We supply drive components to builders of packaging machines and small robots, who fit them into their own axes.
They ask us for a compact AC servo motor with a holding brake and an absolute encoder, and we have none to offer.

1. Volume is 1,500 a year. It is a middle-priced product: builders buy several for each machine and compare prices, but a stopped line costs them more.
2. It fits existing machines to IEC 60072-1: flange 60 mm square, pilot 40 j6 and 2.5 mm high, four holes for M5 on a 63 mm circle, plain shaft end 9 k6 x 20 mm. The M5 cap screws are tightened from the motor's side with an ordinary hex key.
3. Torque is 1.33 N m continuous at standstill with the brake released and 4.4 N m peak. Speed is up to 7,500 rpm, on a 230 V three-phase servo drive.
4. The shaft end takes a belt pull of 200 N at its middle, plus a pulley or coupling of up to 1 kg.
5. If the 24 V brake supply fails, the shaft is held against 2 N m.
6. Position is absolute over 4,096 turns, also after power-off. The drives read sine and cosine, 128 periods a turn, and RS-485 data, and supply 8 V.
7. Existing cables end in M23 plugs, six-pin for power and 17-pin for signals. Both go on from the shaft side, as the space behind is closed.
8. Room: 215 mm behind the mounting face, 80 mm above the shaft axis, and motors side by side at 70 mm pitch. Mass is at most 2.5 kg.
9. It runs in air of up to 40 °C without a fan, on an aluminium plate of 250 x 250 x 6 mm. Insulation is class F, protection IP65.
10. The encoder can be exchanged with winding, bearings and brake left undisturbed.
11. The maker has CNC machining, grinding, sheet metal, winding and assembly, and the usual suppliers of castings, forgings, profiles, pressings, mouldings, rubber, electronics and standard parts.

The designer's answer:

**What 1.33 N m asks of a 60 mm square**

Torque comes from the air gap's area and radius. With a stator bore of 30.5 mm and a stack of 52.5 mm, the bore holds 38 cm³, and 1.33 N m needs a shear of 1.33 / (2 × 38e-6) = 17.5 kPa. That is reasonable without a fan. A 35 mm stack would save 17.5 mm, but it needs half as much current again, so each millimetre of coil would heat 2.25 times as much. The brief allows 215 mm behind the flange, so I spend the length.

**The corners belong to the flange screws**

The M5 screws stand 31.5 mm from the axis, and a 4 mm key reaches inward to 29.2 mm. A round housing would therefore end at about 58 mm diameter. Around a 52 mm stator that leaves 3 mm of wall, too little for a 3.4 mm tie-screw hole. A 60 mm square with recessed corners keeps the key's path open and leaves a rib at each side for the tie screws. The recess floor lies 28.7 mm from the axis, which leaves 2.7 mm of wall over the stator. At 29.0 mm the key would clear it by only 0.19 mm, and the screw's play in its hole can take 0.25.

The ties are M3 x 80 of class 10.9. An M4 head's 8 mm counterbore would leave 0.2 mm of outside wall. At 2.5 kN each, friction at the joint carries 4 × 2,500 × 0.15 × 0.028 = 42 N m, against 4.4 N m.

**Brake and encoder behind the stator**

A brake in front of the stator would need its leads taken past the stack, which fills the housing bore. So the order is front shield 21 mm, stator housing 67.5, brake housing 31.5, encoder housing 30 and rear cover 41: 191 mm in all.

**Coils wound before the yoke closes**

Winding through narrow slot mouths wastes copper space. I split the core instead. Twelve teeth hang together as a star by 0.4 mm bridges at the bore, and a separate yoke closes round them. Each coil is wound outside, over film liners and moulded ends, and pushed onto its tooth. The bridges leak some flux, which I accept.

A coil has 29 turns of 0.63 mm copper, 4.0 m long and 0.22 ohm. Four in series make a phase. I estimate 0.32 N m an ampere hot, so standstill takes 1.33 / 0.32 = 4.2 A and loses 3 × 4.2² × 0.88 = 47 W cold; I allow 67 W hot. At 7,500 rpm the voltage between phases is 0.32 / √3 × 785 = 145 V, which suits a 230 V drive.

Both laminations are 0.35 mm M270-35A. The housing is shrunk on the yoke, 0.05 to 0.15 mm tight. A warming of 75 K takes 52 × 11.4e-6 × 75 = 0.04 mm of that and leaves the loosest pairs under 0.01 mm. A film of epoxy should back them up, but isn't in the model yet. A ring board of heat-resistant FR4 joins the 24 coil pins. Its 30.5 mm bore lets the rotor pass.

**Magnets that stay on at 7,500 rpm**

Sixteen neodymium magnets sit on two eight-sided steel hubs. Twelve teeth and eight poles cog every 15 degrees, so the second hub is turned by 7.5. A 5.3 g magnet pulls outward with 0.0053 × 785² × 0.0129 = 42 N. Eight of them load the 0.25 mm glass band to about 8 MPa. Between band and bore 0.5 mm of air is left.

**Bearings, and a brake gap of 0.15 mm**

The bearing centres are 111 mm apart, and the load acts 24.5 mm ahead of the front one. With 210 N on the shaft end, the front bearing carries 256 N and the rear one 46 N. A 6001 of 5.1 kN capacity then lasts (5,100 / 256)³ = 7,900 million turns, or 17,500 hours at top speed. The C45 shaft sees 29 MPa in bending and 31 MPa in torsion at the root of its 9 mm end.

The bought permanent-magnet brake gives 2.2 N m over a 0.15 mm gap. If the front bearing located the shaft, 100 mm of aluminium and steel growing apart over 75 K would move the gap by 0.09 mm. So the rear bearing, a 6000 beside the brake, locates it, and I allow 0.03 mm. The front bearing floats on a wave spring. The armature hub slides on a key, is set with a feeler gauge through an opening in the top, and is locked by a set screw.

**Plugs that face the shaft**

Stacked one above the other, the two receptacle flanges (25 and 26 mm) and a 6.8 mm base would stand 58 mm above the body, where 50 is free. Side by side, 32.5 mm apart, they fit a box 62 mm wide and 34 high.

Motor leads run under the brake, outside a phenolic tube that keeps them off the armature, and end in a keyed socket on a bracket behind the encoder. From there and from the encoder, sixteen leads rise in one row through a grommet. No lead crosses a moving joint.

**Keeping water out**

Each body joint has a spigot with a 1 mm O-ring squeezed by 25%. The box stands on 1 mm nitrile gaskets in 0.8 mm seats, so metal meets metal. All outside screws lie beyond the seals. A lip seal runs on a track on the shaft, at 4.7 m/s. The track must be hardened for that, which the program still has to specify.

**What 1,500 a year pays for**

Die-cast housings need draft: one degree over 67.5 mm is 1.2 mm, as much as the metal between tie hole and stator bore. I use extrusions for the stator and encoder housings, which are the same all along, and bar or plate for the other aluminium housings and the box. Laminations are needed 300 to a motor and bobbins and caps 24, so these get dies and moulds. Bearings, brake, encoder, receptacles, seals and standard screws are bought.

**Order of assembly and service**

The stator is wound, soldered, varnished and shrunk into its housing. The rotor is pressed into the brake housing's bearing, and the brake is set and checked on the bench. That unit slides into the stator, guided against the magnets' pull at the shaft end and by rods in the tie holes. Encoder and bracket follow, then the wired head of encoder housing and box.

The rear cover carries no lead. Four screws free it and uncover both plugs, the bracket and the encoder. Two screws of its own hold the encoder housing meanwhile. A new encoder's zero must be set again.

**Check against the brief**

1. Volume: processes suit 1,500. Cost: not costed; bought parts and working hours must be priced before release.
2. Flange and pilot: met, with 60 mm square, 40 j6 x 2.5 mm and four 5.5 mm holes on 63 mm. Key access: met at nominal sizes, where the key clears the recess floor by 29.19 - 28.72 = 0.47 mm. The screw's play in its hole can take 0.25 mm of that; the other 0.22 mm is for paint and the profile's own tolerance, and is to be tested on painted housings. If it is too little, the recesses must be milled. Shaft end: met, 9 x 20 mm and ground to k6, which is +0.001 to +0.010 mm.
3. Continuous and peak torque, speed: to be tested. I expect about 1.1 N m continuous at 7,500 rpm.
4. Belt pull and pulley: met, with the life above. Even if the sharp step triples both stresses, √(87² + 3 × 93²) = 183 MPa stays below the roughly 250 MPa that C45 endures in reversed bending.
5. Holding: 2.2 N m with the gap as set; to be tested hot, when the gap may have moved by 0.03 mm. An axial pull beyond the spring's roughly 30 N opens the gap by 0.10 to 0.14 mm and weakens the brake. A hanging load could then drop, so the data sheet allows no axial pull beyond the weight of a 1 kg pulley, and says why. With 0.4 kg of rotor that makes 14 N, shaft down; the spring's force is to be measured, and the hold tested under a robot's jolts. Along the shaft, (30 - 14) / 1.4 = 11 m/s² already overcomes the spring, so a stiffer one must be chosen once the buyer has said how hard the robots jolt.
6. Encoder: met by the bought unit for 4,096 turns, 128 periods, RS-485 and 8 V. After power-off: not shown; no battery is fitted, so its data sheet must confirm that it counts turns without one.
7. M23 plugs from the shaft side: met, with six and 17 pins, and 108.5 mm from the power receptacle's mouth to the mounting face.
8. Room: met, with 191 of 215 mm long, 72.5 of 80 above the axis over the screw heads, and 62 wide at 70 pitch. Mass: 2.0 kg budgeted, about 2.2 when the pieces are added up; to be weighed.
9. Heat: I estimate a winding rise of 75 K of the 105 K allowed; to be tested. Class F: met in the materials. Slot liners and end sleeves are PEN film, the sensor's sleeve is polyimide and the ring board FR4 of a grade rated for 155 °C; PET and common FR4 would stop at about 130 °C. IP65: to be tested.
10. Encoder exchange: met, but with the motor off the machine, as the cover must slide back nearly 40 mm and the room leaves 24.

Other weak spots: the tightest shrink fit strains the cold housing by up to 0.15 / 52 = 0.29%, close to yield in 6063-T6 less what the yoke gives, so it must be tested, and the yoke's band of ±0.04 mm narrowed by grinding. One temperature sensor touches only two coils, and the drive must guard the third phase. Tie and box screws are longer than stock.

design.py (build123d, millimetres) builds the pieces and their assembly, and ends with product, the parts list, where each made piece names the folder of its shop programs. Its other words: bodies: what moves as one, the first standing still; joins: how the copies of a body hold; joints: a tree, each at 0 in the pose drawn; flexible: thin and springy; cables: drawn only; order: each copy with the way it comes from, and how far; show: about six seconds of the product at work; in_place: wound, tied or threaded where it sits; yearly: how many are made in a year; spec: the ratings, loads, sizes and flows of such a product; drives: what moves each axis; tools: tool points with their payload; tolerances: datums, sizes and fits that matter, by piece. Part 1 of 2:

FILE: design.py
"""Compact AC servo motor: 60 mm frame, 8 poles, holding brake, multi-turn encoder, two M23 receptacles.

The mounting face is y = 0 and the body runs to +y. Pieces on the shaft's line are built along their own z,
which points to the rear, with their y up; pieces on top of the body are built upright.
"""
import math

from build123d import *


# ---------------------------------------------------------------- body
FRAME = 60
AXIS_Z = FRAME / 2
SHIELD_L, STATOR_HOUSING_L, BRAKE_HOUSING_L, ENCODER_HOUSING_L, COVER_L = 21, 67.5, 31.5, 30, 41
STATOR_HOUSING_Y = SHIELD_L
BRAKE_HOUSING_Y = STATOR_HOUSING_Y + STATOR_HOUSING_L
ENCODER_HOUSING_Y = BRAKE_HOUSING_Y + BRAKE_HOUSING_L
COVER_Y = ENCODER_HOUSING_Y + ENCODER_HOUSING_L
BODY_L = COVER_Y + COVER_L
RECESS_WALL, RECESS_R, RIB_R = 19.5, 2.75, 1  # a 4 mm key to ISO 2936 stands square on each flange screw, wherever the screw sits in its hole
NECK_WALL, NECK_FLOOR, NECK_R = 16.5, 26.8, 4  # wall and 45 degree floor, from the axis
RIB_BEVEL = 3.5
LOWER_RECESS_R = 6.5
BRAKE_CORNER, REAR_CORNER = 1, 1.5
LEAD_IN, EDGE_BREAK = 0.4, 0.3

# Flange 63 / 40 with shaft end 9 x 20 to IEC 60072-1: pilot j6, four holes for M5
FLANGE_T, FLANGE_CLIP = 6.5, 7
PILOT_D, PILOT_H, PILOT_J6 = 40, 2.5, [-0.005, 0.011]
BOLT_CIRCLE, BOLT_HOLE_D = 63, 5.5

# Each body joint has a spigot, an O-ring and a dowel
BORE_D, STATOR_D, SPIGOT_PLAY = 51, 52, 0.04
REGISTER_PLAY = 0.01  # the two spigots in the stator housing centre the rotor; the shrink fit opens their bores a little more
SPIGOT_L, WINDING_ROOM_D, SPIGOT_BORE_D = 4.5, 48, 47.5
CORD, O_GROOVE_W, O_GROOVE_DEPTH, O_GROOVE_AT = 1, 1.5, 0.75, 1.3
O_STRETCH, O_LEAD_IN = 1.5, 1.1  # the rings are stretched by 3% and greased, and meet a lead-in of 20 degrees to ISO 3601-2
DOWEL_D, DOWEL_L, DOWEL_HOLE, DOWEL_AT = 2, 6, 4, (8, -27.3)
DOWEL_CLEAR = 2.1  # the spigot centres, and the dowel only clocks

# Screws are set with threadlocker, the earth screw with a toothed washer. Clearance holes, counterbores, and tapped holes as (size, thread depth, drilled depth)
PITCH = {2.5: 0.45, 3: 0.5}
M3_CLEAR, M3_COUNTERBORE, M3_COUNTERSINK, M3_SUNK_HEAD = 3.4, 6, 6.8, 6.72
DRILL_POINT = 118
TIE_L, TIE_GRIP, TIE_X, TIE_Y = 80, 6, 25.8, 13  # M3 of class 10.9, as the ribs have no room for M4
TIE_HEAD_Y = SHIELD_L - TIE_GRIP + TIE_L
REAR_L, REAR_GRIP, REAR_X, REAR_Y = 70, 6, 15.5, 25.3
REAR_HEAD_Y = ENCODER_HOUSING_Y - REAR_GRIP + REAR_L
HOUSING_SCREW_L, HOUSING_SCREW_GRIP, HOUSING_SCREW_Y = 30, 6, 19.5  # hold the encoder housing while the cover is off
HOUSING_HEAD_Y = ENCODER_HOUSING_Y - HOUSING_SCREW_GRIP + HOUSING_SCREW_L
SHANK_D, ROLLED_L = 2.7, 12  # tie and box screws are longer than stock: M3 rolled on a shank of its pitch diameter
M3_DEEP, M3_SHORT, M25_BLIND = (3, 7, 8), (3, 5, 6), (2.5, 3.7, 4.4)

# Retaining rings to DIN 472 and DIN 471 as (seat, groove, thickness, groove width)
RING_32, RING_26 = (32, 33.7, 1.2, 1.3), (26, 27.2, 1.2, 1.3)
RING_14, RING_10 = (14, 13.4, 1, 1.1), (10, 9.6, 1, 1.1)
RING_ROOM = 0.3  # the rings that back up the lip seal and the bonded rotor row stand clear of them
# Shims to DIN 988, picked at assembly from 0.1 to 0.5: they lie under the rings and take up their play
SHIM_T, SHAFT_SHIM, BORE_SHIM = 0.3, (10, 16), (19, 26)

# Front shield, inside: its bearing floats on a wave spring
SEAL_D, SEAL_W, SEAL_Y = 32, 5, 3
SEAL_RING_Y = SEAL_Y - RING_ROOM - RING_32[2]
WEB_BORE_D = 22.5
FRONT_BEARING, FRONT_BEARING_Y = (12, 28, 8), 10.5  # 6001
FRONT_BEARING_END = FRONT_BEARING_Y + FRONT_BEARING[2]
WAVE_GAP, WAVE_T, WAVE_D, WAVE_BORE_D = 1.2, 0.3, 27.6, 23.2
WAVE_Y = FRONT_BEARING_Y - WAVE_GAP
HUB_D, HUB_END, HUB_BEVEL, RELIEF_FLOOR = 33, 18.8, 1.6, 10  # the bevel keeps the hub away from the end turns

# Brake housing, inside: its bearing locates the shaft next to the brake, so that heat moves the brake's gap by 0.03 at most
BRAKE_WALL_Y, BRAKE_PILOT, BOSS_L = 120, 1.5, 13.5
LIP_D, LIP_T, BOSS_PLAY = 22, 1.5, 0.1  # the boss centres only the encoder housing
BOSS_END = ENCODER_HOUSING_Y + BOSS_L
REAR_BEARING, REAR_BEARING_Y = (10, 26, 8), BRAKE_WALL_Y + LIP_T  # 6000
REAR_BEARING_END = REAR_BEARING_Y + REAR_BEARING[2]
REAR_RING_Y = REAR_BEARING_END + SHIM_T
WIRE_SLOT_R, WIRE_SLOT_W, WIRE_SLOT_FROM, WIRE_SLOT_TO = 20.6, 6, 250, 300
EARTH_R, EARTH_ANGLE = 21.5, 225

# Rear cover's room, and the pockets that lighten the full corners
COVER_BACK, COVER_ROOM_D, COVER_RIM = 2.5, 51.5, 3
POCKET_D, POCKET_AT, HOUSING_POCKET_DEPTH, COVER_POCKET_DEPTH = 9, 23.5, 26, 35

# ---------------------------------------------------------------- blanking plate, box base, connector box
PLATE_W, PLATE_L, PLATE_T, PLATE_R, PLATE_Y, PLATE_PITCH = 30, 27, 2.28, 1, 103.5, 20.5  # stock sheet, 0.09 inch
OPENING_D, OPENING_SEAT_D = 18, 22.2  # a feeler gauge reaches the brake's gap here, and a key its set screw
BOX_W, BOX_L, BOX_H, BOX_CLIP, BOX_Y = 62, 24, 34, 7, 141
BOX_SCREW_X, BOX_SCREW_Y, BOX_SCREW_L = 10.5, 157.2, 40
BASE_W, BASE_L, BASE_T, BASE_R, BASE_EDGE = 54, 40.5, 6.8, 5, 1
BASE_Y, BOX_Z = BOX_Y + BOX_L - BASE_L, FRAME + BASE_T
# The base is screwed to the encoder housing alone and stands clear of the rear cover, which so comes off by itself
BASE_SCREW_X, BASE_SCREW_YS, BASE_RELIEF, BASE_RELIEF_Y = 21, (134, 145), 0.3, 149
# Way of the leads, each room as (width, front, rear, corner radius); all screws lie outside the gaskets
GROMMET_Y, GROMMET_SLOT, GROMMET_WALL, GROMMET_L, GROMMET_LIP = 142, (25, 6), 1.2, 5, 1
LOWER_WAY, UPPER_WAY, WAY_DEPTH = (28, 137, 147.2, 2.5), (24, 143.8, 152.6, 2.5), 4.6
ROOM, ROOM_H = (28, 146.8, 152.8, 2.5), 24
LOWER_SEAT, UPPER_SEAT = (33.5, 134.4, 149.7, 2.5), (32.5, 141.3, 155.1, 2.5)
GASKET_T, GASKET_W, SEAT_DEPTH = 1, 2, 0.8  # squeezed by a fifth when metal meets metal

# Receptacles M23 x 1: axis (x, z), flange, screw square, length in front of the box
SIGNAL_AT, SIGNAL_FLANGE, SIGNAL_PITCH, SIGNAL_L = (-15, 85.5), 25, 20, 23.5
POWER_AT, POWER_FLANGE, POWER_PITCH, POWER_L = (17.5, 87.5), 26, 21, 32.5
M23, RECEPTACLE_FLANGE_T, RECEPTACLE_TAIL = 23, 3, 4
PORT_D, PORT_DEPTH, PORT_SEAL_D = 19, 13, 20
INSERT_D, CONTACT_TAIL, PLUG_PRESS = 16.5, 5.5, 0.03
SIGNAL_PIN_D, POWER_PIN_D = 1, 2
SIGNAL_PINS = [(6, 90 + 360 / 11 * k) for k in range(11)] + [(3, 90 + 72 * k) for k in range(5)] + [(0, 0)]
POWER_PINS = [(5.7, 162 + 72 * k) for k in range(5)]
POWER_PINS.insert(2, (0, 0))  # pin 3, the earth, is in the middle
POWER_RING_AT, POWER_RING = 17.5, (20, 1.8)

# ---------------------------------------------------------------- stator
TEETH, POLES = 12, 8
TOOTH_ANGLES = [285 - 360 / TEETH * k for k in range(TEETH)]
SHEET, SHEETS, STACK_Y = 0.35, 150, 27.5
STACK_L = SHEET * SHEETS
STACK_END = STACK_Y + STACK_L
SHRINK_FIT, YOKE_BAND = 0.1, [-0.04, 0.04]  # half of it is left in a hot motor, and holds over ten times the peak torque
STATOR_BORE_D, BRIDGE, SLOT_MOUTH = 30.5, 0.4, 2.6
TOOTH_W, SHOE_TOP, YOKE_FLAT, TOOTH_END = 4, 16.1, 23, 23.6
TOOTH_PRESS, TOOTH_PLAY = 0.02, 0.02  # the yoke is tight on each tooth's end, and its notch guides the flanks
# Earth insulation: a liner wraps each coil side and stands out of the stack, and a sleeve rings the end turns; 2.5 of creepage and air to all metal
LINER_T, LINER_PLAY, LINER_OVERHANG, LINER_LAP = 0.2, 0.02, 2.3, (16.4, 18.3)
SLEEVE_D, SLEEVE_L = 47.7, 15
SPOOL_STRAIGHT, SPOOL_R = STACK_L + 2 * LINER_OVERHANG, TOOTH_W / 2 + LINER_PLAY + LINER_T
BOBBIN_WALL, BOBBIN_END_PLAY, BOBBIN_LOW, BOBBIN_HIGH = 0.8, 0.3, 15.4, 23.55
INNER_FLANGE, OUTER_FLANGE, POST_L = (5.4, 6), (6.6, 3.8), 2.2  # flanges as (length, width); the outer one passes through the yoke's notch
PIN_D, PIN_L, PIN_X, PIN_R, PIN_DEPTH = 1, 6, 1.8, 16.6, 1.7
WIRE, WIRE_PITCH = 0.704, 0.71  # 0.63 of copper under grade 2 enamel, at the largest size of IEC 60317
LAYERS = [(0, 8), (8, 1), (1, 8), (8, 3)]  # first and last row of each layer, which lies in the grooves of the one below: 29 turns; the start lead leaves through row 0
CROSSING, LEAD_BEND, LEAD_CLEAR, WRAP_PITCH, HALF_WRAPS = 0.3, 0.75, 0.5, 0.75, 3
BOARD_D, BOARD_T, BOARD_GAP = 46.6, 1.6, 2
BOARD_Y = STACK_END + LINER_OVERHANG + INNER_FLANGE[0] + POST_L + BOARD_GAP
LEAD_PAD_R, LEAD_PAD_ANGLES = 21.5, {"U": 287, "W": 274, "V": 261}
# The sensor lies across the end turns of two coils, and touches both
SENSOR_D, SENSOR_L, SENSOR_R, SENSOR_ANGLE, SENSOR_NOTCH = 2, 4.8, 21.5, 300, 1.8
SENSOR_Y, SENSOR_TAIL = STACK_END + 6.9, 7.5

# ---------------------------------------------------------------- rotor
SHAFT_END_D, SHAFT_END_L, SHAFT_END_K6 = 9, 20, [0.001, 0.01]
COLLAR_D, SEAT_D, SEAT_PRESS, SEAT_BAND = 16, 14, 0.02, 0.005  # seat and hubs are ground, and the hubs go on warm
BRAKE_SEAT_D, BRAKE_SEAT_Y, SLIP_PLAY = 13, 92, 0.02  # its end is the rear bearing's shoulder
JOURNAL_PRESS, SHAFT_REAR_Y = 0.01, 134
TRACK_D, TRACK_END = FRONT_BEARING[0] - SLIP_PLAY, 9.5  # the bearing slides over the seal's track without scoring it
CENTRE_HOLE, CENTRE_MOUTH_D = (3, 9, 11), 4  # DIN 332-D M3
TAPER_D, TAPER_L, TAPER, TAPER_PILOT_D, TAPER_PILOT_L = 7, 5.4, 1 / 3, 5, 6
ENCODER_THREAD = (3, 13.5, 15)
KEY_W, KEY_L, KEY_DEPTH, KEY_HUB_DEPTH, KEY_Y = 5, 14, 3, 2.3, 100.5  # DIN 6885 A
DISC_D, DISC_T, DISC_BORE_D = 28, 3, 14.1
ROTOR_RING_Y = STACK_END + DISC_T + RING_ROOM
ROW_L, SKEW = STACK_L / 2, 7.5
HUB_FLATS = 22.6
MAGNET_D, MAGNET_W, MAGNET_GAP, BAND_T = 29, 9.2, 0.25, 0.25  # north and south face outward in turn

# ---------------------------------------------------------------- brake and encoder
BRAKE_D, BRAKE_BORE_D, BRAKE_BODY_L, BRAKE_GAP, BRAKE_CIRCLE, BRAKE_SCREW_L = 40, 22, 18, 0.15, 32.5, 20
BRAKE_SCREW_ANGLES, BRAKE_THREAD_L = (90, 210, 330), 8.5
# With the shaft pushed to the rear, as the wave spring holds it, the hub is slid along its key until a feeler gauge is snug in the gap, and is locked by its set screw
ARMATURE_D, ARMATURE_T, BRAKE_HUB_D, BRAKE_HUB_L, BRAKE_COLLAR_D, BRAKE_COLLAR_L = 39, 4, 21, 15, 25, 4.5
BRAKE_HUB_Y = BRAKE_WALL_Y - BRAKE_BODY_L - BRAKE_GAP - ARMATURE_T - BRAKE_COLLAR_L
SET_SCREW_L, SET_SCREW_AT = 4, 2.7
GUARD_WALL, GUARD_Y, WINDOW_D, WINDOW_AT = 1, 97.5, 7, 5  # keeps the leads off the turning armature; the feeler gauge passes its window
GUARD_L = BRAKE_WALL_Y - BRAKE_PILOT - GUARD_Y
ENCODER_D, ENCODER_L, ENCODER_STANDOFF, SUPPORT_X, SUPPORT_TOE, SUPPORT_T, SUPPORT_HOLE_D = 36, 33, 4.5, 22.4, 2.7, 0.4, 3.2
ENCODER_SCREW_L, ENCODER_HEAD_Y = 45, 167
PLUG_W, PLUG_T, PLUG_H, PLUG_Y, PLUG_FLOOR, PLUG_PITCH, PLUG_ANGLE = 11, 3.4, 6.5, 163, 13, 1.25, 55
# A keyed plug pair behind the encoder parts the motor's leads from the box's; it is tied to a bracket that straddles the encoder
BRACKET_T, BRACKET_W, BRACKET_SPAN, BRACKET_H = 0.61, 7, 36.8, 39.4
COUPLER_W, COUPLER_T, COUPLER_WALL, COUPLER_PITCH, COUPLER_DEPTH = 15, 7.5, 1, 3.5, 8
SOCKET_Z, SOCKET_H, COUPLER_H = 17, 19, 15
SOCKET_W, SOCKET_T = COUPLER_W + 2 * COUPLER_WALL, COUPLER_T + 2 * COUPLER_WALL
BRACKET_Y = BOSS_END + SUPPORT_T
COUPLER_Y, COUPLER_Z = BRACKET_Y + BRACKET_H + SOCKET_T / 2, SOCKET_Z + SOCKET_H - COUPLER_DEPTH
STRAP_W, STRAP_T, STRAP_SLOT = 2.5, 1, (1.5, 3)
LUG_T, LUG_REACH, LUG_L, LOCK_WASHER = 0.6, 4.6, 4.5, (3.2, 6, 0.4)


# ================================================================ patterns and outlines
def polar(radius, angle):
    return radius * math.cos(math.radians(angle)), radius * math.sin(math.radians(angle))


def four(x, y):
    return [(x, y), (-x, y), (-x, -y), (x, -y)]


def turned(point, angle):
    """A corner (x, y, radius) turned about the axis."""
    c, s = polar(1, angle)
    return (point[0] * c - point[1] * s, point[0] * s + point[1] * c, *point[2:])


BOLTS = [polar(BOLT_CIRCLE / 2, 45 + 90 * k) for k in range(4)]
TIES = four(TIE_X, TIE_Y)
REAR_SCREWS = four(REAR_X, REAR_Y)
HOUSING_SCREWS = four(TIE_X, HOUSING_SCREW_Y)[:2]
BRAKE_SCREWS = [polar(BRAKE_CIRCLE / 2, a) for a in BRAKE_SCREW_ANGLES]
SUPPORT_SCREWS = [(SUPPORT_X, 0), (-SUPPORT_X, 0)]
EARTH_AT = polar(EARTH_R, EARTH_ANGLE)
PLATE_SCREWS = four(PLATE_PITCH / 2, PLATE_PITCH / 2)
POCKETS = four(POCKET_AT, POCKET_AT)
LOWER_POCKETS = POCKETS[2:]
BASE_SCREWS = [(side * BASE_SCREW_X, y) for y in BASE_SCREW_YS for side in (1, -1)]
BOX_SCREWS = [(side * BOX_SCREW_X, BOX_SCREW_Y) for side in (1, -1)]
STRAP_SLOTS = [(side * (SOCKET_W + STRAP_T) / 2, 0) for side in (1, -1)]
PORTS = [(SIGNAL_AT, SIGNAL_PITCH), (POWER_AT, POWER_PITCH)]
PORT_SCREWS = [(x + dx, z + dz) for (x, z), pitch in PORTS for dx, dz in four(pitch / 2, pitch / 2)]


def square_corners(clip):
    """The frame's square with its corners cut off, anticlockwise."""
    h = FRAME / 2
    return all_round([(h, h - clip), (h - clip, h)])


def all_round(corners):
    return [turned(p, 90 * k) for k in range(4) for p in corners]


def recess_corners(radius=RECESS_R):
    """One corner recess from face to face, anticlockwise about the axis."""
    return [(FRAME / 2, RECESS_WALL, RIB_R), (RECESS_WALL, RECESS_WALL, radius), (RECESS_WALL, FRAME / 2, RIB_R)]


def neck_recess_corners(outset=0, reach=FRAME / 2):
    """One of the neck's deeper recesses; outset makes it shallower all round."""
    wall = NECK_WALL + outset
    knee = (NECK_FLOOR + outset) * math.sqrt(2) - wall
    return [(reach, wall), (knee, wall, NECK_R - outset), (wall, knee, NECK_R - outset), (wall, reach)]


def ribbed_corners():
    """The square with four corner recesses."""
    return all_round(recess_corners())


def neck_corners():
    first, *inner, last = neck_recess_corners()
    return all_round([(*first, RIB_R), *inner, (*last, RIB_R)])


def brake_corners():
    """Full corners above, recesses below."""
    return square_corners(BRAKE_CORNER)[:4] + all_round(recess_corners(LOWER_RECESS_R))[6:]


def oblong_corners(width, length, radius, y=0):
    return [(px, py + y, radius) for px, py in four(width / 2, length / 2)]


def room_corners(room, origin, inset=0):
    """A room's outline on a piece that begins at that station."""
    width, front, rear, radius = room
    return oblong_corners(width - 2 * inset, rear - front - 2 * inset, radius - inset, (front + rear) / 2 - origin)


def measured_from(origin, spots):
    return [(x, y - origin) for x, y in spots]


def box_corners():
    w = BOX_W / 2
    return [(-w, 0), (w, 0), (w, BOX_L - BOX_CLIP), (w - BOX_CLIP, BOX_L), (BOX_CLIP - w, BOX_L), (-w, BOX_L - BOX_CLIP)]


def hub_corners():
    return [polar(HUB_FLATS / 2 / math.cos(math.pi / POLES), 360 / POLES * (k + 0.5)) for k in range(POLES)]


def star_corners():
    """Twelve teeth with their shoes; between two shoes only a bridge is left."""
    step, w, mouth = 360 / TEETH, TOOTH_W / 2, SLOT_MOUTH / 2
    tooth = [(SHOE_TOP, -w, 0.25), (TOOTH_END, -w, 0.3), (TOOTH_END, w, 0.3), (SHOE_TOP, w, 0.25)]
    c, s = polar(1, step / 2)
    floor, lip = STATOR_BORE_D / 2 + BRIDGE, (SHOE_TOP - mouth * s) / c
    notch = [(lip, -mouth, 0.15), (floor, -mouth, 0.25), (floor, mouth, 0.25), (lip, mouth, 0.15)]
    return [p for a in sorted(TOOTH_ANGLES) for p in [turned(q, a) for q in tooth] + [turned(q, a + step / 2) for q in notch]]


def yoke_corners():
    """The yoke's inside: a flat behind each coil, with a notch for the tooth's end."""
    w, floor = TOOTH_W / 2 + TOOTH_PLAY, TOOTH_END - TOOTH_PRESS
    side = [(YOKE_FLAT, -w, 0.25), (floor, -w, 0.25), (floor, w, 0.25), (YOKE_FLAT, w, 0.25), (YOKE_FLAT, YOKE_FLAT * math.tan(math.pi / TEETH), 0.5)]
    return [turned(p, a) for a in sorted(TOOTH_ANGLES) for p in side]


def beside_slot_middle(gap, height):
    """The point (y, z) of a tooth's frame that lies so far from the middle of the slot."""
    return height * math.tan(math.pi / TEETH) - gap / math.cos(math.pi / TEETH), height


def liner_fold():
    """The liner's middle line: a short flap, along shoe, tooth and yoke, and a long flap that closes over the short one."""
    inset = LINER_PLAY + LINER_T / 2
    low, high, under = SHOE_TOP + inset, YOKE_FLAT - inset, inset + LINER_PLAY + LINER_T
    return [beside_slot_middle(under, LINER_LAP[1]), beside_slot_middle(under, low), (TOOTH_W / 2 + inset, low), (TOOTH_W / 2 + inset, high),
            beside_slot_middle(inset, high), beside_slot_middle(inset, LINER_LAP[0])]


def bracket_fold():
    """The bracket's middle line (x, z): foot, leg, bridge, leg, foot."""
    half = [(SUPPORT_X + SUPPORT_TOE, BRACKET_T / 2), ((BRACKET_SPAN + BRACKET_T) / 2, BRACKET_T / 2), ((BRACKET_SPAN + BRACKET_T) / 2, BRACKET_H - BRACKET_T / 2)]
    return [(-x, z) for x, z in half] + half[::-1]


# Turned outlines as (radius, z)
def o_groove(bore, face, way):
    """From where to where the O-ring groove lies on a spigot that leaves its face that way, and its diameter."""
    return (*sorted((face + way * O_GROOVE_AT, face + way * (O_GROOVE_AT + O_GROOVE_W))), bore - 2 * O_GROOVE_DEPTH)


def spigot_outline(bore, face, length, play=SPIGOT_PLAY):
    """From the spigot's tip to its shoulder."""
    r, tip = (bore - play) / 2, face + length
    return [(r - LEAD_IN, tip), (r, tip - math.copysign(LEAD_IN, length)), (r, face)]


def bore_outline(diameter, mouth, floor, lead_in=LEAD_IN):
    """From the chamfered mouth to the floor; lead_in is the chamfer's length."""
    r = diameter / 2
    return [(r + LEAD_IN, mouth), (r, mouth + math.copysign(lead_in, floor - mouth)), (r, floor)]


def through_bore(diameter, length, lead_in=LEAD_IN):
    return bore_outline(diameter, 0, length, lead_in)[:2] + bore_outline(diameter, length, 0, lead_in)[1::-1]


def ring_groove(ring, start):
    """From where to where the groove lies for a ring that begins there, and its diameter."""
    _, diameter, thickness, width = ring
    return start + (thickness - width) / 2, start + (thickness + width) / 2, diameter


PILOT = [(PILOT_D / 2 - LEAD_IN, -PILOT_H), (PILOT_D / 2, LEAD_IN - PILOT_H), (PILOT_D / 2, 0)]
SEAL_BORE = bore_outline(SEAL_D, -PILOT_H, SEAL_Y + SEAL_W)
SHIELD_MOUTH = bore_outline(WINDING_ROOM_D, SHIELD_L + SPIGOT_L, HUB_END)
FRONT_SEAT = bore_outline(FRONT_BEARING[1], HUB_END, WAVE_Y)
RELIEF = [(HUB_D / 2 - HUB_BEVEL, HUB_END), (HUB_D / 2, HUB_END - HUB_BEVEL), (HUB_D / 2, RELIEF_FLOOR), (WINDING_ROOM_D / 2, RELIEF_FLOOR), (WINDING_ROOM_D / 2, HUB_END)]
SEAL_GROOVE = ring_groove(RING_32, SEAL_RING_Y)
STACK_STOP = STACK_Y - STATOR_HOUSING_Y
STATOR_SEAT = bore_outline(STATOR_D, STATOR_HOUSING_L, STACK_STOP, O_LEAD_IN)
BRAKE_WALL, BRAKE_BOSS_END = BRAKE_WALL_Y - BRAKE_HOUSING_Y, BRAKE_HOUSING_L + BOSS_L
BRAKE_FLOOR = BRAKE_WALL - BRAKE_PILOT
BRAKE_ROOM = bore_outline(WINDING_ROOM_D, -SPIGOT_L, BRAKE_FLOOR) + bore_outline(BRAKE_D, BRAKE_FLOOR, BRAKE_WALL)
REAR_SEAT = bore_outline(REAR_BEARING[1], BRAKE_BOSS_END, BRAKE_WALL + LIP_T)
REAR_GROOVE = ring_groove(RING_26, REAR_RING_Y - BRAKE_HOUSING_Y)
COVER_BORE = [(SPIGOT_BORE_D / 2, -SPIGOT_L), (SPIGOT_BORE_D / 2, COVER_L - COVER_BACK)]
COVER_ROOM = (COVER_RIM, COVER_L - COVER_BACK - 0.5, COVER_ROOM_D)
SHAFT_GROOVES = [ring_groove(RING_10, REAR_RING_Y), ring_groove(RING_14, ROTOR_RING_Y)]
# The shaft's steps as (diameter, from, to), outward from the collar
COLLAR = (COLLAR_D, FRONT_BEARING_END, STACK_Y - DISC_T)
FRONT_STEPS = [(FRONT_BEARING[0] + JOURNAL_PRESS, COLLAR[1], 0), (SHAFT_END_D, 0, -SHAFT_END_L)]
REAR_STEPS = [(SEAT_D + SEAT_PRESS, COLLAR[2], BRAKE_SEAT_Y), (BRAKE_SEAT_D - SLIP_PLAY, BRAKE_SEAT_Y, REAR_BEARING_Y), (REAR_BEARING[0] + JOURNAL_PRESS, REAR_BEARING_Y, SHAFT_REAR_Y)]
TAPER_BORE = [(TAPER_D / 2, SHAFT_REAR_Y), ((TAPER_D - TAPER * TAPER_L) / 2, SHAFT_REAR_Y - TAPER_L)]


def shaft_outline(steps):
    """From the shaft's end to the collar, with a lead-in on each step; a low step is all lead-in."""
    points = []
    for d, start, end in reversed(steps):
        if not points or d / 2 - points[-1][0] > 2 * LEAD_IN:
            points.append((d / 2 - LEAD_IN, end))
        points += [(d / 2, end - math.copysign(LEAD_IN, end - start)), (d / 2, start)]
    return points


# ================================================================ sketches and features
def outline(corners, plane=Plane.XY):
    """A polygon whose corners (x, y) or (x, y, radius) are sharp or rounded."""
    clockwise = sum(a[0] * b[1] - b[0] * a[1] for a, b in zip(corners, [*corners[1:], corners[0]])) < 0
    with BuildSketch(plane) as sketch:
        Polygon(*[p[:2] for p in (corners[::-1] if clockwise else corners)], align=None)
        for radius in sorted({p[2] for p in corners if len(p) > 2}):
            spots = [p[:2] for p in corners if p[2:] == (radius,)]
            fillet([v for v in sketch.vertices() if any(math.dist((v.X, v.Y), s) < 1e-4 for s in spots)], radius)
    return sketch.sketch


def folded(points, thickness, plane):
    """The section of a strip that is bent along that middle line, to an inside radius of one thickness."""
    with BuildSketch(plane) as sketch:
        with BuildLine():
            FilletPolyline(*points, radius=1.5 * thickness)
        trace(line_width=thickness)
    return sketch.sketch


def half_section(points, to_axis=True):
    """Half of a turned section from (radius, z), closed along the axis."""
    return outline([(0, points[0][1]), *points, (0, points[-1][1])] if to_axis else points, Plane.XZ)


def ring_section(start, end, diameter, other):
    return half_section([(diameter / 2, start), (other / 2, start), (other / 2, end), (diameter / 2, end)], False)


def point_length(diameter):
    return diameter / 2 / math.tan(math.radians(DRILL_POINT / 2))


def core_drill(size):
    return size - PITCH[size]


def drill(plane, spots, diameter, depth, pointed=True):
    """Holes sunk from a plane, against its normal."""
    with Locations(plane), Locations(*spots):
        Cylinder(diameter / 2, depth, align=(Align.CENTER, Align.CENTER, Align.MAX), mode=Mode.SUBTRACT)
        if pointed:
            with Locations((0, 0, -depth)):
                Cone(0, diameter / 2, point_length(diameter), align=(Align.CENTER, Align.CENTER, Align.MAX), mode=Mode.SUBTRACT)


def tap(plane, spots, thread):
    size, depth, drilled = thread
    drill(plane, spots, core_drill(size), drilled)
    drill(plane, spots, size, depth, pointed=False)


def rear_face(z):
    return Plane.XY.offset(z)


def front_face(z):
    """Seen from the front: x is reversed."""
    return Plane(origin=(0, 0, z), x_dir=(-1, 0, 0), z_dir=(0, 0, -1))


def top_face(z):
    """The body's top, with its y along the motor."""
    return Plane(origin=(0, FRAME / 2, z), x_dir=(-1, 0, 0), z_dir=(0, 1, 0))


FRONT_DOWEL = (-DOWEL_AT[0], DOWEL_AT[1])


def spigot(bore, face, length, play=SPIGOT_PLAY):
    """A spigot with its O-ring groove."""
    revolve(half_section(spigot_outline(bore, face, length, play)), Axis.Z)
    revolve(ring_section(*o_groove(bore, face, math.copysign(1, length)), bore), Axis.Z, mode=Mode.SUBTRACT)


def hollow(points):
    revolve(half_section(points), Axis.Z, mode=Mode.SUBTRACT)


def groove(start, end, diameter, seat):
    revolve(ring_section(start, end, diameter, seat), Axis.Z, mode=Mode.SUBTRACT)


UP = (Align.CENTER, Align.CENTER, Align.MIN)
DOWN = (Align.CENTER, Align.CENTER, Align.MAX)


# ================================================================ housings
def make_front_shield():
    with BuildPart() as shield:
        extrude(outline(square_corners(FLANGE_CLIP)), FLANGE_T)
        extrude(outline(neck_corners(), rear_face(FLANGE_T)), SHIELD_L - FLANGE_T)
        revolve(half_section(PILOT), Axis.Z)
        spigot(BORE_D, SHIELD_L, SPIGOT_L, REGISTER_PLAY)
        hollow(SHIELD_MOUTH)
        # seal bore with its ring groove, web and bearing seat
        hollow(SEAL_BORE)
        hollow(FRONT_SEAT)
        Hole(WEB_BORE_D / 2)
        groove(*SEAL_GROOVE, WEB_BORE_D)
        # room for the end turns round the bearing hub
        revolve(half_section(RELIEF, False), Axis.Z, mode=Mode.SUBTRACT)
        drill(rear_face(FLANGE_T), BOLTS, BOLT_HOLE_D, FLANGE_T, pointed=False)
        tap(rear_face(SHIELD_L), TIES, M3_DEEP)
        drill(rear_face(SHIELD_L), [DOWEL_AT], DOWEL_D, DOWEL_HOLE)
    return shield.part


def make_stator_housing():
    with BuildPart() as housing:
        extrude(outline(ribbed_corners()), STATOR_HOUSING_L)
        # the ribs are bevelled down to the shield's neck
        for k in range(4):
            mouth = [turned(p, 90 * k) for p in (*neck_recess_corners(reach=FRAME), (FRAME, FRAME))]
            extrude(outline(mouth), RIB_BEVEL, taper=45, mode=Mode.SUBTRACT)
        hollow(bore_outline(BORE_D, 0, STACK_STOP, O_LEAD_IN))
        hollow(STATOR_SEAT)
        drill(rear_face(STATOR_HOUSING_L), TIES, M3_CLEAR, STATOR_HOUSING_L, pointed=False)
        drill(rear_face(STATOR_HOUSING_L), [DOWEL_AT], DOWEL_D, DOWEL_HOLE)
        drill(front_face(0), [FRONT_DOWEL], DOWEL_CLEAR, DOWEL_HOLE)
    return housing.part


def make_brake_housing():
    with BuildPart() as housing:
        extrude(outline(brake_corners()), BRAKE_HOUSING_L)
        spigot(STATOR_D, 0, -SPIGOT_L, REGISTER_PLAY)
        spigot(BORE_D, BRAKE_HOUSING_L, BOSS_L, BOSS_PLAY)
        hollow(BRAKE_ROOM)
        hollow(REAR_SEAT)
        Hole(LIP_D / 2)
        groove(*REAR_GROOVE, REAR_BEARING[0])
        # end wall: way for the leads, brake screws, torque support, earth
        boss = rear_face(BRAKE_BOSS_END)
        with BuildSketch(boss):
            with BuildLine(mode=Mode.PRIVATE):
                middle = CenterArc((0, 0), WIRE_SLOT_R, WIRE_SLOT_FROM, WIRE_SLOT_TO - WIRE_SLOT_FROM)
            SlotArc(middle, WIRE_SLOT_W)
        extrude(amount=BRAKE_FLOOR - BRAKE_BOSS_END, mode=Mode.SUBTRACT)
        drill(boss, BRAKE_SCREWS, M3_CLEAR, BRAKE_BOSS_END - BRAKE_WALL, pointed=False)
        tap(boss, [*SUPPORT_SCREWS, EARTH_AT], M3_DEEP)
        # rear face: tie screws, threads for the rear and housing screws
        rear = rear_face(BRAKE_HOUSING_L)
        drill(rear, TIES, M3_CLEAR, BRAKE_HOUSING_L, pointed=False)
        drill(rear, TIES, M3_COUNTERBORE, ENCODER_HOUSING_Y - TIE_HEAD_Y, pointed=False)
        tap(rear, REAR_SCREWS + HOUSING_SCREWS, M3_DEEP)
        drill(rear, [DOWEL_AT], DOWEL_D, DOWEL_HOLE)
        drill(front_face(0), [FRONT_DOWEL], DOWEL_CLEAR, DOWEL_HOLE)
        # top: the opening under the blanking plate, with the seat of its O-ring
        top = top_face(PLATE_Y - BRAKE_HOUSING_Y)
        drill(top, [(0, 0)], OPENING_D, FRAME / 2, pointed=False)
        drill(top, [(0, 0)], OPENING_SEAT_D, O_GROOVE_DEPTH, pointed=False)
        tap(top, PLATE_SCREWS, M3_SHORT)
    return housing.part


def make_encoder_housing():
    with BuildPart() as housing:
        extrude(outline(square_corners(REAR_CORNER)), ENCODER_HOUSING_L)
        chamfer(housing.edges().group_by(Axis.Z)[-1], EDGE_BREAK)
        hollow(through_bore(BORE_D, ENCODER_HOUSING_L, O_LEAD_IN))
        drill(rear_face(ENCODER_HOUSING_L), REAR_SCREWS + HOUSING_SCREWS, M3_CLEAR, ENCODER_HOUSING_L, pointed=False)
        drill(rear_face(ENCODER_HOUSING_L), HOUSING_SCREWS, M3_COUNTERBORE, COVER_Y - HOUSING_HEAD_Y, pointed=False)
        drill(rear_face(ENCODER_HOUSING_L), [DOWEL_AT], DOWEL_D, DOWEL_HOLE)
        drill(front_face(0), [FRONT_DOWEL], DOWEL_CLEAR, DOWEL_HOLE)
        drill(rear_face(ENCODER_HOUSING_L), LOWER_POCKETS, POCKET_D, HOUSING_POCKET_DEPTH)
        # top: the slot for the leads, and the threads for the box base
        with BuildSketch(top_face(GROMMET_Y - ENCODER_HOUSING_Y)):
            SlotOverall(*GROMMET_SLOT)
        extrude(amount=-FRAME / 2, mode=Mode.SUBTRACT)
        tap(top_face(-ENCODER_HOUSING_Y), BASE_SCREWS, M3_DEEP)
    return housing.part


def make_rear_cover():
    with BuildPart() as cover:
        extrude(outline(square_corners(REAR_CORNER)), COVER_L)
        chamfer(cover.edges().group_by(Axis.Z)[0], EDGE_BREAK)
        spigot(BORE_D, 0, -SPIGOT_L)
        hollow(COVER_BORE)
        groove(*COVER_ROOM, SPIGOT_BORE_D)
        drill(front_face(0), POCKETS, POCKET_D, COVER_POCKET_DEPTH)
        drill(front_face(0), [FRONT_DOWEL], DOWEL_CLEAR, DOWEL_HOLE)
        drill(rear_face(COVER_L), REAR_SCREWS, M3_CLEAR, COVER_L, pointed=False)
        drill(rear_face(COVER_L), REAR_SCREWS, M3_COUNTERBORE, BODY_L - REAR_HEAD_Y, pointed=False)
    return cover.part


# ================================================================ pieces on top of the body
BASE_OUTLINE = oblong_corners(BASE_W, BASE_L, BASE_R, BASE_L / 2)
PLATE_OUTLINE = oblong_corners(PLATE_W, PLATE_L, PLATE_R)


def make_blanking_plate():
    with BuildPart() as plate:
        extrude(outline(PLATE_OUTLINE), PLATE_T)
        with Locations(*PLATE_SCREWS):
            Hole(M3_CLEAR / 2)
    return plate.part


def make_box_base():
    with BuildPart() as base:
        extrude(outline(BASE_OUTLINE), BASE_T)
        fillet(base.edges().group_by(Axis.Z)[-1], BASE_EDGE)
        with Locations((0, BASE_RELIEF_Y - BASE_Y, 0)):
            Box(BASE_W, BASE_L, BASE_RELIEF, align=(Align.CENTER, Align.MIN, Align.MIN), mode=Mode.SUBTRACT)
        # a gasket's seat and a pocket in each face; the leads pass where the pockets overlap
        for room, depth in ((LOWER_SEAT, SEAT_DEPTH), (LOWER_WAY, WAY_DEPTH)):
            extrude(outline(room_corners(room, BASE_Y)), depth, mode=Mode.SUBTRACT)
        for room, depth in ((UPPER_SEAT, SEAT_DEPTH), (UPPER_WAY, WAY_DEPTH)):
            extrude(outline(room_corners(room, BASE_Y), rear_face(BASE_T)), -depth, mode=Mode.SUBTRACT)
        with Locations(rear_face(BASE_T)):
            with Locations(*measured_from(BASE_Y, BOX_SCREWS)):
                Hole(3 / 2)
            with Locations(*measured_from(BASE_Y, BASE_SCREWS)):
                CounterSinkHole(M3_CLEAR / 2, M3_COUNTERSINK / 2, counter_sink_angle=90)
    return base.part


def make_gasket(seat):
    with BuildPart() as gasket:
        extrude(outline(room_corners(seat, BASE_Y)), GASKET_T)
        extrude(outline(room_corners(seat, BASE_Y, GASKET_W)), GASKET_T, mode=Mode.SUBTRACT)
    return gasket.part


def make_base_gasket():
    return make_gasket(LOWER_SEAT)


def make_box_gasket():
    return make_gasket(UPPER_SEAT)


def make_connector_box():
    with BuildPart() as box:
        extrude(outline(box_corners()), BOX_H)
        chamfer(box.edges().group_by(Axis.Z)[-1], EDGE_BREAK)
        extrude(outline(room_corners(ROOM, BOX_Y)), ROOM_H, mode=Mode.SUBTRACT)
        with Locations(*measured_from(BOX_Y, BOX_SCREWS)):
            Hole(M3_CLEAR / 2)
        front = Plane.XZ.shift_origin((0, 0, -BOX_Z))
        drill(front, [SIGNAL_AT, POWER_AT], PORT_D, PORT_DEPTH, pointed=False)
        tap(front, PORT_SCREWS, M25_BLIND)
    return box.part


# ================================================================ stator
# Both laminations are electrical steel, bought annealed and insulated by a phosphate coat
def make_tooth_lamination():
    with BuildPart() as lamination:
        extrude(outline(star_corners()), SHEET)
        Hole(STATOR_BORE_D / 2)
    return lamination.part


def make_yoke_lamination():
    with BuildPart() as lamination:
        Cylinder((STATOR_D + SHRINK_FIT) / 2, SHEET, align=UP)
        extrude(outline(yoke_corners()), SHEET, mode=Mode.SUBTRACT)
    return lamination.part


# A pole: two liners join the bobbin at the rear to its cap in front, and the coil is wound over them, so that only film lies between copper and iron.
# The tooth points along z, which is measured from the motor's axis; x runs along the stack, on bobbin and cap from the middle of the round nose
HORN_L, HORN_W = LINER_OVERHANG - BOBBIN_END_PLAY, 2 * (SPOOL_R - LINER_T)
WINDOW_LOW, WINDOW_HIGH = SHOE_TOP + LINER_T, BOBBIN_HIGH - BOBBIN_WALL
POST_END, POST_H = INNER_FLANGE[0] + POST_L, 2 * (PIN_R - BOBBIN_LOW)
PINS = [(POST_END - PIN_DEPTH, side * PIN_X, PIN_R) for side in (1, -1)]
FORWARD = (Align.MIN, Align.CENTER, Align.MIN)


def make_bobbin_cap():
    with BuildPart() as cap:
        with Locations((-HORN_L, 0, BOBBIN_LOW)):
            Box(HORN_L, HORN_W, WINDOW_HIGH - BOBBIN_LOW, align=FORWARD)
        with BuildSketch(rear_face(WINDOW_LOW)):
            Circle(SPOOL_R)
            split(bisect_by=Plane.YZ)
        extrude(amount=WINDOW_HIGH - WINDOW_LOW)
        # flanges for the end turns
        with Locations((0, 0, BOBBIN_LOW)):
            Box(*INNER_FLANGE, WINDOW_LOW - BOBBIN_LOW, align=FORWARD)
        with Locations((-HORN_L, 0, WINDOW_HIGH)):
            Box(HORN_L + OUTER_FLANGE[0], OUTER_FLANGE[1], BOBBIN_WALL, align=FORWARD)
        # the horn is cored from both sides
        with Locations(*[(BOBBIN_WALL - HORN_L, side * (HORN_W + BOBBIN_WALL) / 2, WINDOW_LOW) for side in (1, -1)]):
            Box(HORN_L - BOBBIN_WALL, HORN_W, WINDOW_HIGH - WINDOW_LOW, align=FORWARD, mode=Mode.SUBTRACT)
    return cap.part


def make_bobbin():
    """The cap's shape, with a post that is moulded round the two terminal pins."""
    with BuildPart() as bobbin:
        add(make_bobbin_cap())
        with Locations((INNER_FLANGE[0], 0, BOBBIN_LOW)):
            Box(POST_L, INNER_FLANGE[1], POST_H, align=FORWARD)
        drill(Plane.YZ.offset(POST_END), [p[1:] for p in PINS], PIN_D, PIN_DEPTH, pointed=False)
    return bobbin.part


def make_slot_liner():
    with BuildPart() as liner:
        extrude(folded(liner_fold(), LINER_T, Plane.YZ), SPOOL_STRAIGHT / 2, both=True)
    return liner.part


def make_end_sleeve():
    return make_tube(SLEEVE_D - 2 * LINER_T, SLEEVE_D, SLEEVE_L)


def coil_sides():
    """Each straight run of the wire as (layer, y, z), from the inside out; each bend takes it on by half a row."""
    sides, first_row = [], SHOE_TOP + LINER_PLAY + LINER_T + WIRE_PITCH / 2
    for layer, (first, last) in enumerate(LAYERS):
        y = SPOOL_R + WIRE_PITCH * (0.5 + layer * math.sin(math.radians(60)))
        for k in range(2 * abs(last - first) + 1):
            sides.append((layer, y if len(sides) % 2 else -y, first_row + (first + math.copysign(k / 2, last - first)) * WIRE_PITCH))
    return sides


def wrap(start, across, heading):
    """Half turns round a terminal pin, climbing toward its tip; across points from the start over the pin."""
    for k in range(HALF_WRAPS):
        way = (-1) ** k
        start = TangentArc(start, start + Vector(across) * way * (PIN_D + WIRE) + (WRAP_PITCH / 2, 0, 0), tangent=Vector(heading) * way) @ 1


def coil_path():
    """From the wrap on one pin to the wrap on the other. The layers cross in the bends, and so stand further apart there."""
    sides, half, reach = coil_sides(), SPOOL_STRAIGHT / 2, (PIN_D + WIRE) / 2
    post_x, lead_x, past_post = half + INNER_FLANGE[0], half + POST_END + LEAD_CLEAR, INNER_FLANGE[1] / 2 + LEAD_CLEAR
    (_, first_y, first_z), (last_layer, last_y, last_z) = sides[0], sides[-1]
    start, finish = Vector(lead_x, -PIN_X, PIN_R + reach), Vector(lead_x, PIN_X + reach, PIN_R)
    with BuildLine() as path:
        wrap(start, (0, 0, -1), (0, 1, 0))
        FilletPolyline(start, (lead_x, -past_post, start.Z), (post_x - WIRE, -past_post, first_z), (half + LEAD_BEND, first_y, first_z), (-half, first_y, first_z), radius=LEAD_BEND)
        bend = None
        for (layer, y, z), (next_layer, next_y, next_z) in zip(sides, sides[1:]):
            x = math.copysign(half + CROSSING * (layer + next_layer), y)
            if bend:
                Line(bend @ 1, (x, y, z))
            bend = TangentArc((x, y, z), (x, next_y, next_z), tangent=(x, 0, 0))
        # the finish lead leaves a last bend after a quarter of it, and runs over the post
        x = half + 2 * CROSSING * last_layer
        Line(bend @ 1, (x, last_y, last_z))
        bend = TangentArc((x, last_y, last_z), (x, -last_y, last_z - WIRE_PITCH / 2), tangent=(1, 0, 0), mode=Mode.PRIVATE).trim(0, 0.25)
        add(bend)
        knee = bend @ 1 + (bend % 1) * LEAD_BEND
        FilletPolyline(bend @ 1, knee, (lead_x, finish.Y, knee.Z), finish, radius=LEAD_BEND)
        wrap(finish, (0, -1, 0), (0, 0, -1))
    return path.wire()


def make_coil():
    """Round enamelled copper wire, class H; each end is wrapped on its pin and dipped in high-melting solder."""
    path = coil_path()
    with BuildPart() as coil:
        with BuildSketch(Plane(path @ 0, z_dir=path % 0)):
            Circle(WIRE / 2)
        sweep(path=path)
    return coil.part


COIL_PADS = [turned((PIN_R, side * PIN_X), a) for a in TOOTH_ANGLES for side in (1, -1)]  # start and finish of each coil
LEAD_PADS = {phase: polar(LEAD_PAD_R, a) for phase, a in LEAD_PAD_ANGLES.items()}
PAD_DRILL = 1.4


def make_connection_board():
    with BuildPart() as board:
        with BuildSketch():
            Circle(BOARD_D / 2)
            Circle(STATOR_BORE_D / 2, mode=Mode.SUBTRACT)
            with PolarLocations(SENSOR_R + SENSOR_NOTCH, 1, SENSOR_ANGLE):
                SlotCenterToCenter(2 * SENSOR_NOTCH, SENSOR_NOTCH, mode=Mode.SUBTRACT)
        extrude(amount=BOARD_T)
        drill(rear_face(BOARD_T), [*COIL_PADS, *LEAD_PADS.values()], PAD_DRILL, BOARD_T, pointed=False)
    return board.part

# ================================================================ rotor
def make_shaft():
    with BuildPart() as shaft:
        collar = [(COLLAR_D / 2, COLLAR[1]), (COLLAR_D / 2, COLLAR[2])]
        revolve(half_section(shaft_outline(FRONT_STEPS) + collar + shaft_outline(REAR_STEPS)[::-1]), Axis.Z)
        groove(0, TRACK_END, TRACK_D, COLLAR_D)
        for ring in SHAFT_GROOVES:
            groove(*ring, COLLAR_D)
        tap(front_face(-SHAFT_END_L), [(0, 0)], CENTRE_HOLE)
        hollow([(CENTRE_MOUTH_D / 2, -SHAFT_END_L), (1, -SHAFT_END_L + (CENTRE_MOUTH_D / 2 - 1) * math.sqrt(3))])
        # taper 1:3 and thread for the encoder
        drill(rear_face(SHAFT_REAR_Y), [(0, 0)], TAPER_PILOT_D, TAPER_PILOT_L)
        hollow(TAPER_BORE)
        tap(rear_face(SHAFT_REAR_Y), [(0, 0)], ENCODER_THREAD)
        with BuildSketch(Plane(origin=(0, BRAKE_SEAT_D / 2 - KEY_DEPTH, KEY_Y), x_dir=(0, 0, 1), z_dir=(0, 1, 0))):
            SlotOverall(KEY_L, KEY_W)
        extrude(amount=KEY_W, mode=Mode.SUBTRACT)
    return shaft.part


def make_rotor_hub():
    with BuildPart() as hub:
        extrude(outline(hub_corners()), ROW_L)
        hollow(through_bore(SEAT_D, ROW_L))
    return hub.part


def make_balance_disc():
    with BuildPart() as disc:
        Cylinder(DISC_D / 2, DISC_T, align=UP)
        chamfer(disc.edges().filter_by(GeomType.CIRCLE), LEAD_IN)
        hollow(through_bore(DISC_BORE_D, DISC_T))
    return disc.part


# ================================================================ holders of the leads
def make_lead_guard():
    with BuildPart() as guard:
        Cylinder(BRAKE_D / 2 + GUARD_WALL, GUARD_L, align=UP)
        Hole(BRAKE_D / 2)
        drill(top_face(WINDOW_AT), [(0, 0)], WINDOW_D, FRAME / 2, pointed=False)
    return guard.part


def make_plug_bracket():
    with BuildPart() as bracket:
        extrude(folded(bracket_fold(), BRACKET_T, Plane.XZ), BRACKET_W / 2, both=True)
        drill(rear_face(BRACKET_T), SUPPORT_SCREWS, SUPPORT_HOLE_D, BRACKET_T, pointed=False)
        with Locations(rear_face(BRACKET_H)), Locations(*STRAP_SLOTS):
            Box(*STRAP_SLOT, BRACKET_T, align=DOWN, mode=Mode.SUBTRACT)
    return bracket.part


# ================================================================ screws
# Heads to ISO 4762, ISO 7380 and ISO 10642; sockets as (across flats, depth)
CAP_SOCKETS, BUTTON_SOCKET = {2.5: (2, 1.4), 3: (2.5, 1.6)}, (2, 1.1)
BUTTON_RIM, BUTTON_TOP, BUTTON_R = (2.85, 0.3), (1.3, 1.65), 3


def cap_head(size):
    r = {2.5: 4.5, 3: 5.5}[size] / 2
    return [(r, 0), (r, size - 0.25), (r - 0.25, size)]


def shank(size, length, rolled=None):
    """From the tip to the head; rolled is the length of a thread on a thinner shank."""
    r, tip = size / 2, 0.12 * size
    neck = [(r, rolled - length), (SHANK_D / 2, rolled + tip - length), (SHANK_D / 2, 0)] if rolled else [(r, 0)]
    return [(r - tip, -length), (r, tip - length), *neck]


def socket(top, key, depth):
    extrude(outline([polar(key / math.sqrt(3), 60 * k) for k in range(6)], rear_face(top)), -depth, mode=Mode.SUBTRACT)


def make_cap_screw(size, length, rolled=None):
    with BuildPart() as screw:
        revolve(half_section(shank(size, length, rolled) + cap_head(size)), Axis.Z)
        socket(size, *CAP_SOCKETS[size])
    return screw.part


def make_button_screw(length, rolled=None):
    with BuildPart() as screw:
        with BuildSketch(Plane.XZ):
            with BuildLine():
                Polyline(BUTTON_TOP, (0, BUTTON_TOP[1]), (0, -length), *shank(3, length, rolled), (BUTTON_RIM[0], 0), BUTTON_RIM)
                RadiusArc(BUTTON_RIM, BUTTON_TOP, -BUTTON_R)
            make_face()
        revolve(axis=Axis.Z)
        socket(BUTTON_TOP[1], *BUTTON_SOCKET)
    return screw.part


def make_countersunk_screw(length):
    with BuildPart() as screw:
        revolve(half_section(shank(3, length)[:2] + [(1.5, 1.5 - M3_SUNK_HEAD / 2), (M3_SUNK_HEAD / 2, 0)]), Axis.Z)
        socket(0, 2, 1.3)
    return screw.part


def make_set_screw():
    with BuildPart() as screw:
        revolve(half_section(shank(3, SET_SCREW_L)), Axis.Z)
        socket(0, 1.5, 2)
    return screw.part


def make_tie_screw():
    return make_cap_screw(3, TIE_L, ROLLED_L)


def make_box_screw():
    return make_button_screw(BOX_SCREW_L, ROLLED_L)


# ================================================================ bought parts
def make_magnet():
    """A loaf on its flat, thinner at the edges."""
    with BuildPart() as magnet:
        with BuildSketch():
            Circle(MAGNET_D / 2)
            with Locations((HUB_FLATS / 2, 0)):
                Rectangle(MAGNET_D, MAGNET_W, align=(Align.MIN, Align.CENTER), mode=Mode.INTERSECT)
        extrude(amount=ROW_L - MAGNET_GAP)
    return magnet.part


def make_tube(bore, diameter, length):
    with BuildPart() as tube:
        Cylinder(diameter / 2, length, align=UP)
        Hole(bore / 2)
    return tube.part


def make_pin(diameter, length, point):
    with BuildPart() as pin:
        Cylinder(diameter / 2, length, align=UP)
        chamfer(pin.edges().filter_by(GeomType.CIRCLE), point)
    return pin.part


def make_terminal_pin():
    return make_pin(PIN_D, PIN_L, 0.1)


def make_inner_ring(bearing):
    bore, outside, width = bearing
    with BuildPart() as ring:
        Cylinder((bore + 0.32 * (outside - bore)) / 2, width, align=UP)
        Hole(bore / 2)
        chamfer(ring.edges().filter_by(GeomType.CIRCLE).group_by(SortBy.RADIUS)[0], 0.3)
    return ring.part


def make_outer_ring(bearing):
    """The outer ring with balls and seals, which lie below its faces."""
    bore, outside, width = bearing
    with BuildPart() as ring:
        Cylinder(outside / 2, width, align=UP)
        chamfer(ring.edges().filter_by(GeomType.CIRCLE), 0.3)
        Hole((bore + 0.32 * (outside - bore)) / 2 + 0.05)
        for face in (front_face(0), rear_face(width)):
            drill(face, [(0, 0)], bore + 0.7 * (outside - bore), 0.4, pointed=False)
    return ring.part


def make_retaining_ring(ring, width):
    """Open at +y, with two lugs for the pliers; width is negative on a ring for a bore."""
    _, seat, thickness, _ = ring
    lug = abs(width) * 0.8
    lug_r = seat / 2 + math.copysign(lug + 0.5, width)
    half_gap = math.degrees(math.asin((lug + 1) / lug_r))
    with BuildPart() as clip:
        with BuildSketch():
            Circle(seat / 2 + max(width, 0))
            Circle(seat / 2 + min(width, 0), mode=Mode.SUBTRACT)
            Polygon((0, 0), polar(seat, 90 - half_gap), polar(seat, 90 + half_gap), align=None, mode=Mode.SUBTRACT)
            with Locations(polar(lug_r, 90 - half_gap), polar(lug_r, 90 + half_gap)):
                Circle(lug)
                Circle(lug / 2, mode=Mode.SUBTRACT)
        extrude(amount=thickness)
    return clip.part


def make_wave_spring():
    """Three waves, as fitted; 2.2 high when free."""
    rise, steps = (WAVE_GAP - WAVE_T) / 2, 12
    with BuildPart() as spring:
        for wave in range(3):
            for k in range(steps + 1):
                angle = 120 * (wave + k / steps)
                middle = (*polar((WAVE_D + WAVE_BORE_D) / 4, angle), WAVE_GAP / 2 + rise * math.sin(math.radians(3 * angle)))
                with BuildSketch(Plane(origin=middle, x_dir=(*polar(1, angle), 0), z_dir=(*polar(1, angle + 90), 0))):
                    Rectangle((WAVE_D - WAVE_BORE_D) / 2, WAVE_T)
            loft()
    return spring.part


def make_lip_seal():
    r, shaft = SEAL_D / 2, FRONT_BEARING[0] / 2
    section = [(shaft + 3, 0), (r - 0.4, 0), (r, 0.4), (r, SEAL_W), (r - 1.6, SEAL_W), (r - 1.6, 1.5), (shaft + 3.6, 1.5),
               (shaft + 2, 2.6), (shaft + 2, 4.4), (shaft + 0.8, 4.4), (shaft - 0.1, 3.6), (shaft + 0.9, 2), (shaft + 2.4, 1)]
    with BuildPart() as seal:
        revolve(half_section(section, False), Axis.Z)
    return seal.part


def make_o_ring(bore, cord=CORD):
    with BuildPart() as ring:
        Torus((bore + cord) / 2, cord / 2)
    return ring.part


def make_grommet():
    """z = 0 is the underside of its lip."""
    with BuildPart() as grommet:
        for more, height in ((2 * GROMMET_LIP, GROMMET_LIP), (0.2, -GROMMET_L)):
            with BuildSketch():
                SlotOverall(*[size + more for size in GROMMET_SLOT])
            extrude(amount=height)
        with BuildSketch():
            SlotOverall(*[size - 2 * GROMMET_WALL for size in GROMMET_SLOT])
        extrude(amount=GROMMET_L, both=True, mode=Mode.SUBTRACT)
        ends = grommet.faces().sort_by(Axis.Z)
        fillet([edge for face in (ends[0], ends[-1]) for edge in face.inner_wires()[0].edges()], 0.8)
    return grommet.part


def make_key():
    with BuildPart() as key:
        with BuildSketch(Plane(origin=(0, 0, 0), x_dir=(0, 0, 1), z_dir=(0, 1, 0))):
            SlotOverall(KEY_L, KEY_W)
        extrude(amount=KEY_W)
    return key.part


def make_brake_body():
    """Magnet, coil and pole faces; z = 0 is the face that bears on the end wall."""
    with BuildPart() as body:
        Cylinder((BRAKE_D - SPIGOT_PLAY) / 2, BRAKE_BODY_L, align=DOWN)
        chamfer(body.edges().filter_by(GeomType.CIRCLE), LEAD_IN)
        Hole(BRAKE_BORE_D / 2)
        groove(-BRAKE_BODY_L, 1 - BRAKE_BODY_L, BRAKE_D - 7, BRAKE_BORE_D + 7)
        drill(Plane.XY, BRAKE_SCREWS, 3, BRAKE_THREAD_L, pointed=False)
    return body.part


def make_brake_armature():
    """Hub, return spring and armature plate."""
    with BuildPart() as armature:
        Cylinder(BRAKE_HUB_D / 2, BRAKE_HUB_L, align=UP)
        Cylinder(BRAKE_COLLAR_D / 2, BRAKE_COLLAR_L, align=UP)
        with Locations((0, 0, BRAKE_COLLAR_L)):
            Cylinder(ARMATURE_D / 2, ARMATURE_T, align=UP)
        hollow(through_bore(BRAKE_SEAT_D, BRAKE_HUB_L))
        Box(KEY_W + 0.02, BRAKE_SEAT_D / 2 + KEY_HUB_DEPTH, BRAKE_HUB_L, align=(Align.CENTER, Align.MIN, Align.MIN), mode=Mode.SUBTRACT)
        drill(top_face(SET_SCREW_AT), [(0, 0)], 3, FRAME / 2, pointed=False)
    return armature.part


ENCODER_SPINDLE_D = 8
HEADER = Plane(origin=(*polar(PLUG_FLOOR, PLUG_ANGLE), PLUG_Y - BOSS_END), x_dir=(*polar(1, PLUG_ANGLE + 90), 0), z_dir=(*polar(1, PLUG_ANGLE), 0))


def plug_section(width, thickness, play=0):
    """A plug's section with its key rib."""
    w, t = width / 2 + play, thickness / 2 + play
    return [(-w, -t), (w, -t), (w, t), (3, t), (3, t + 0.6), (1, t + 0.6), (1, t), (-w, t)]
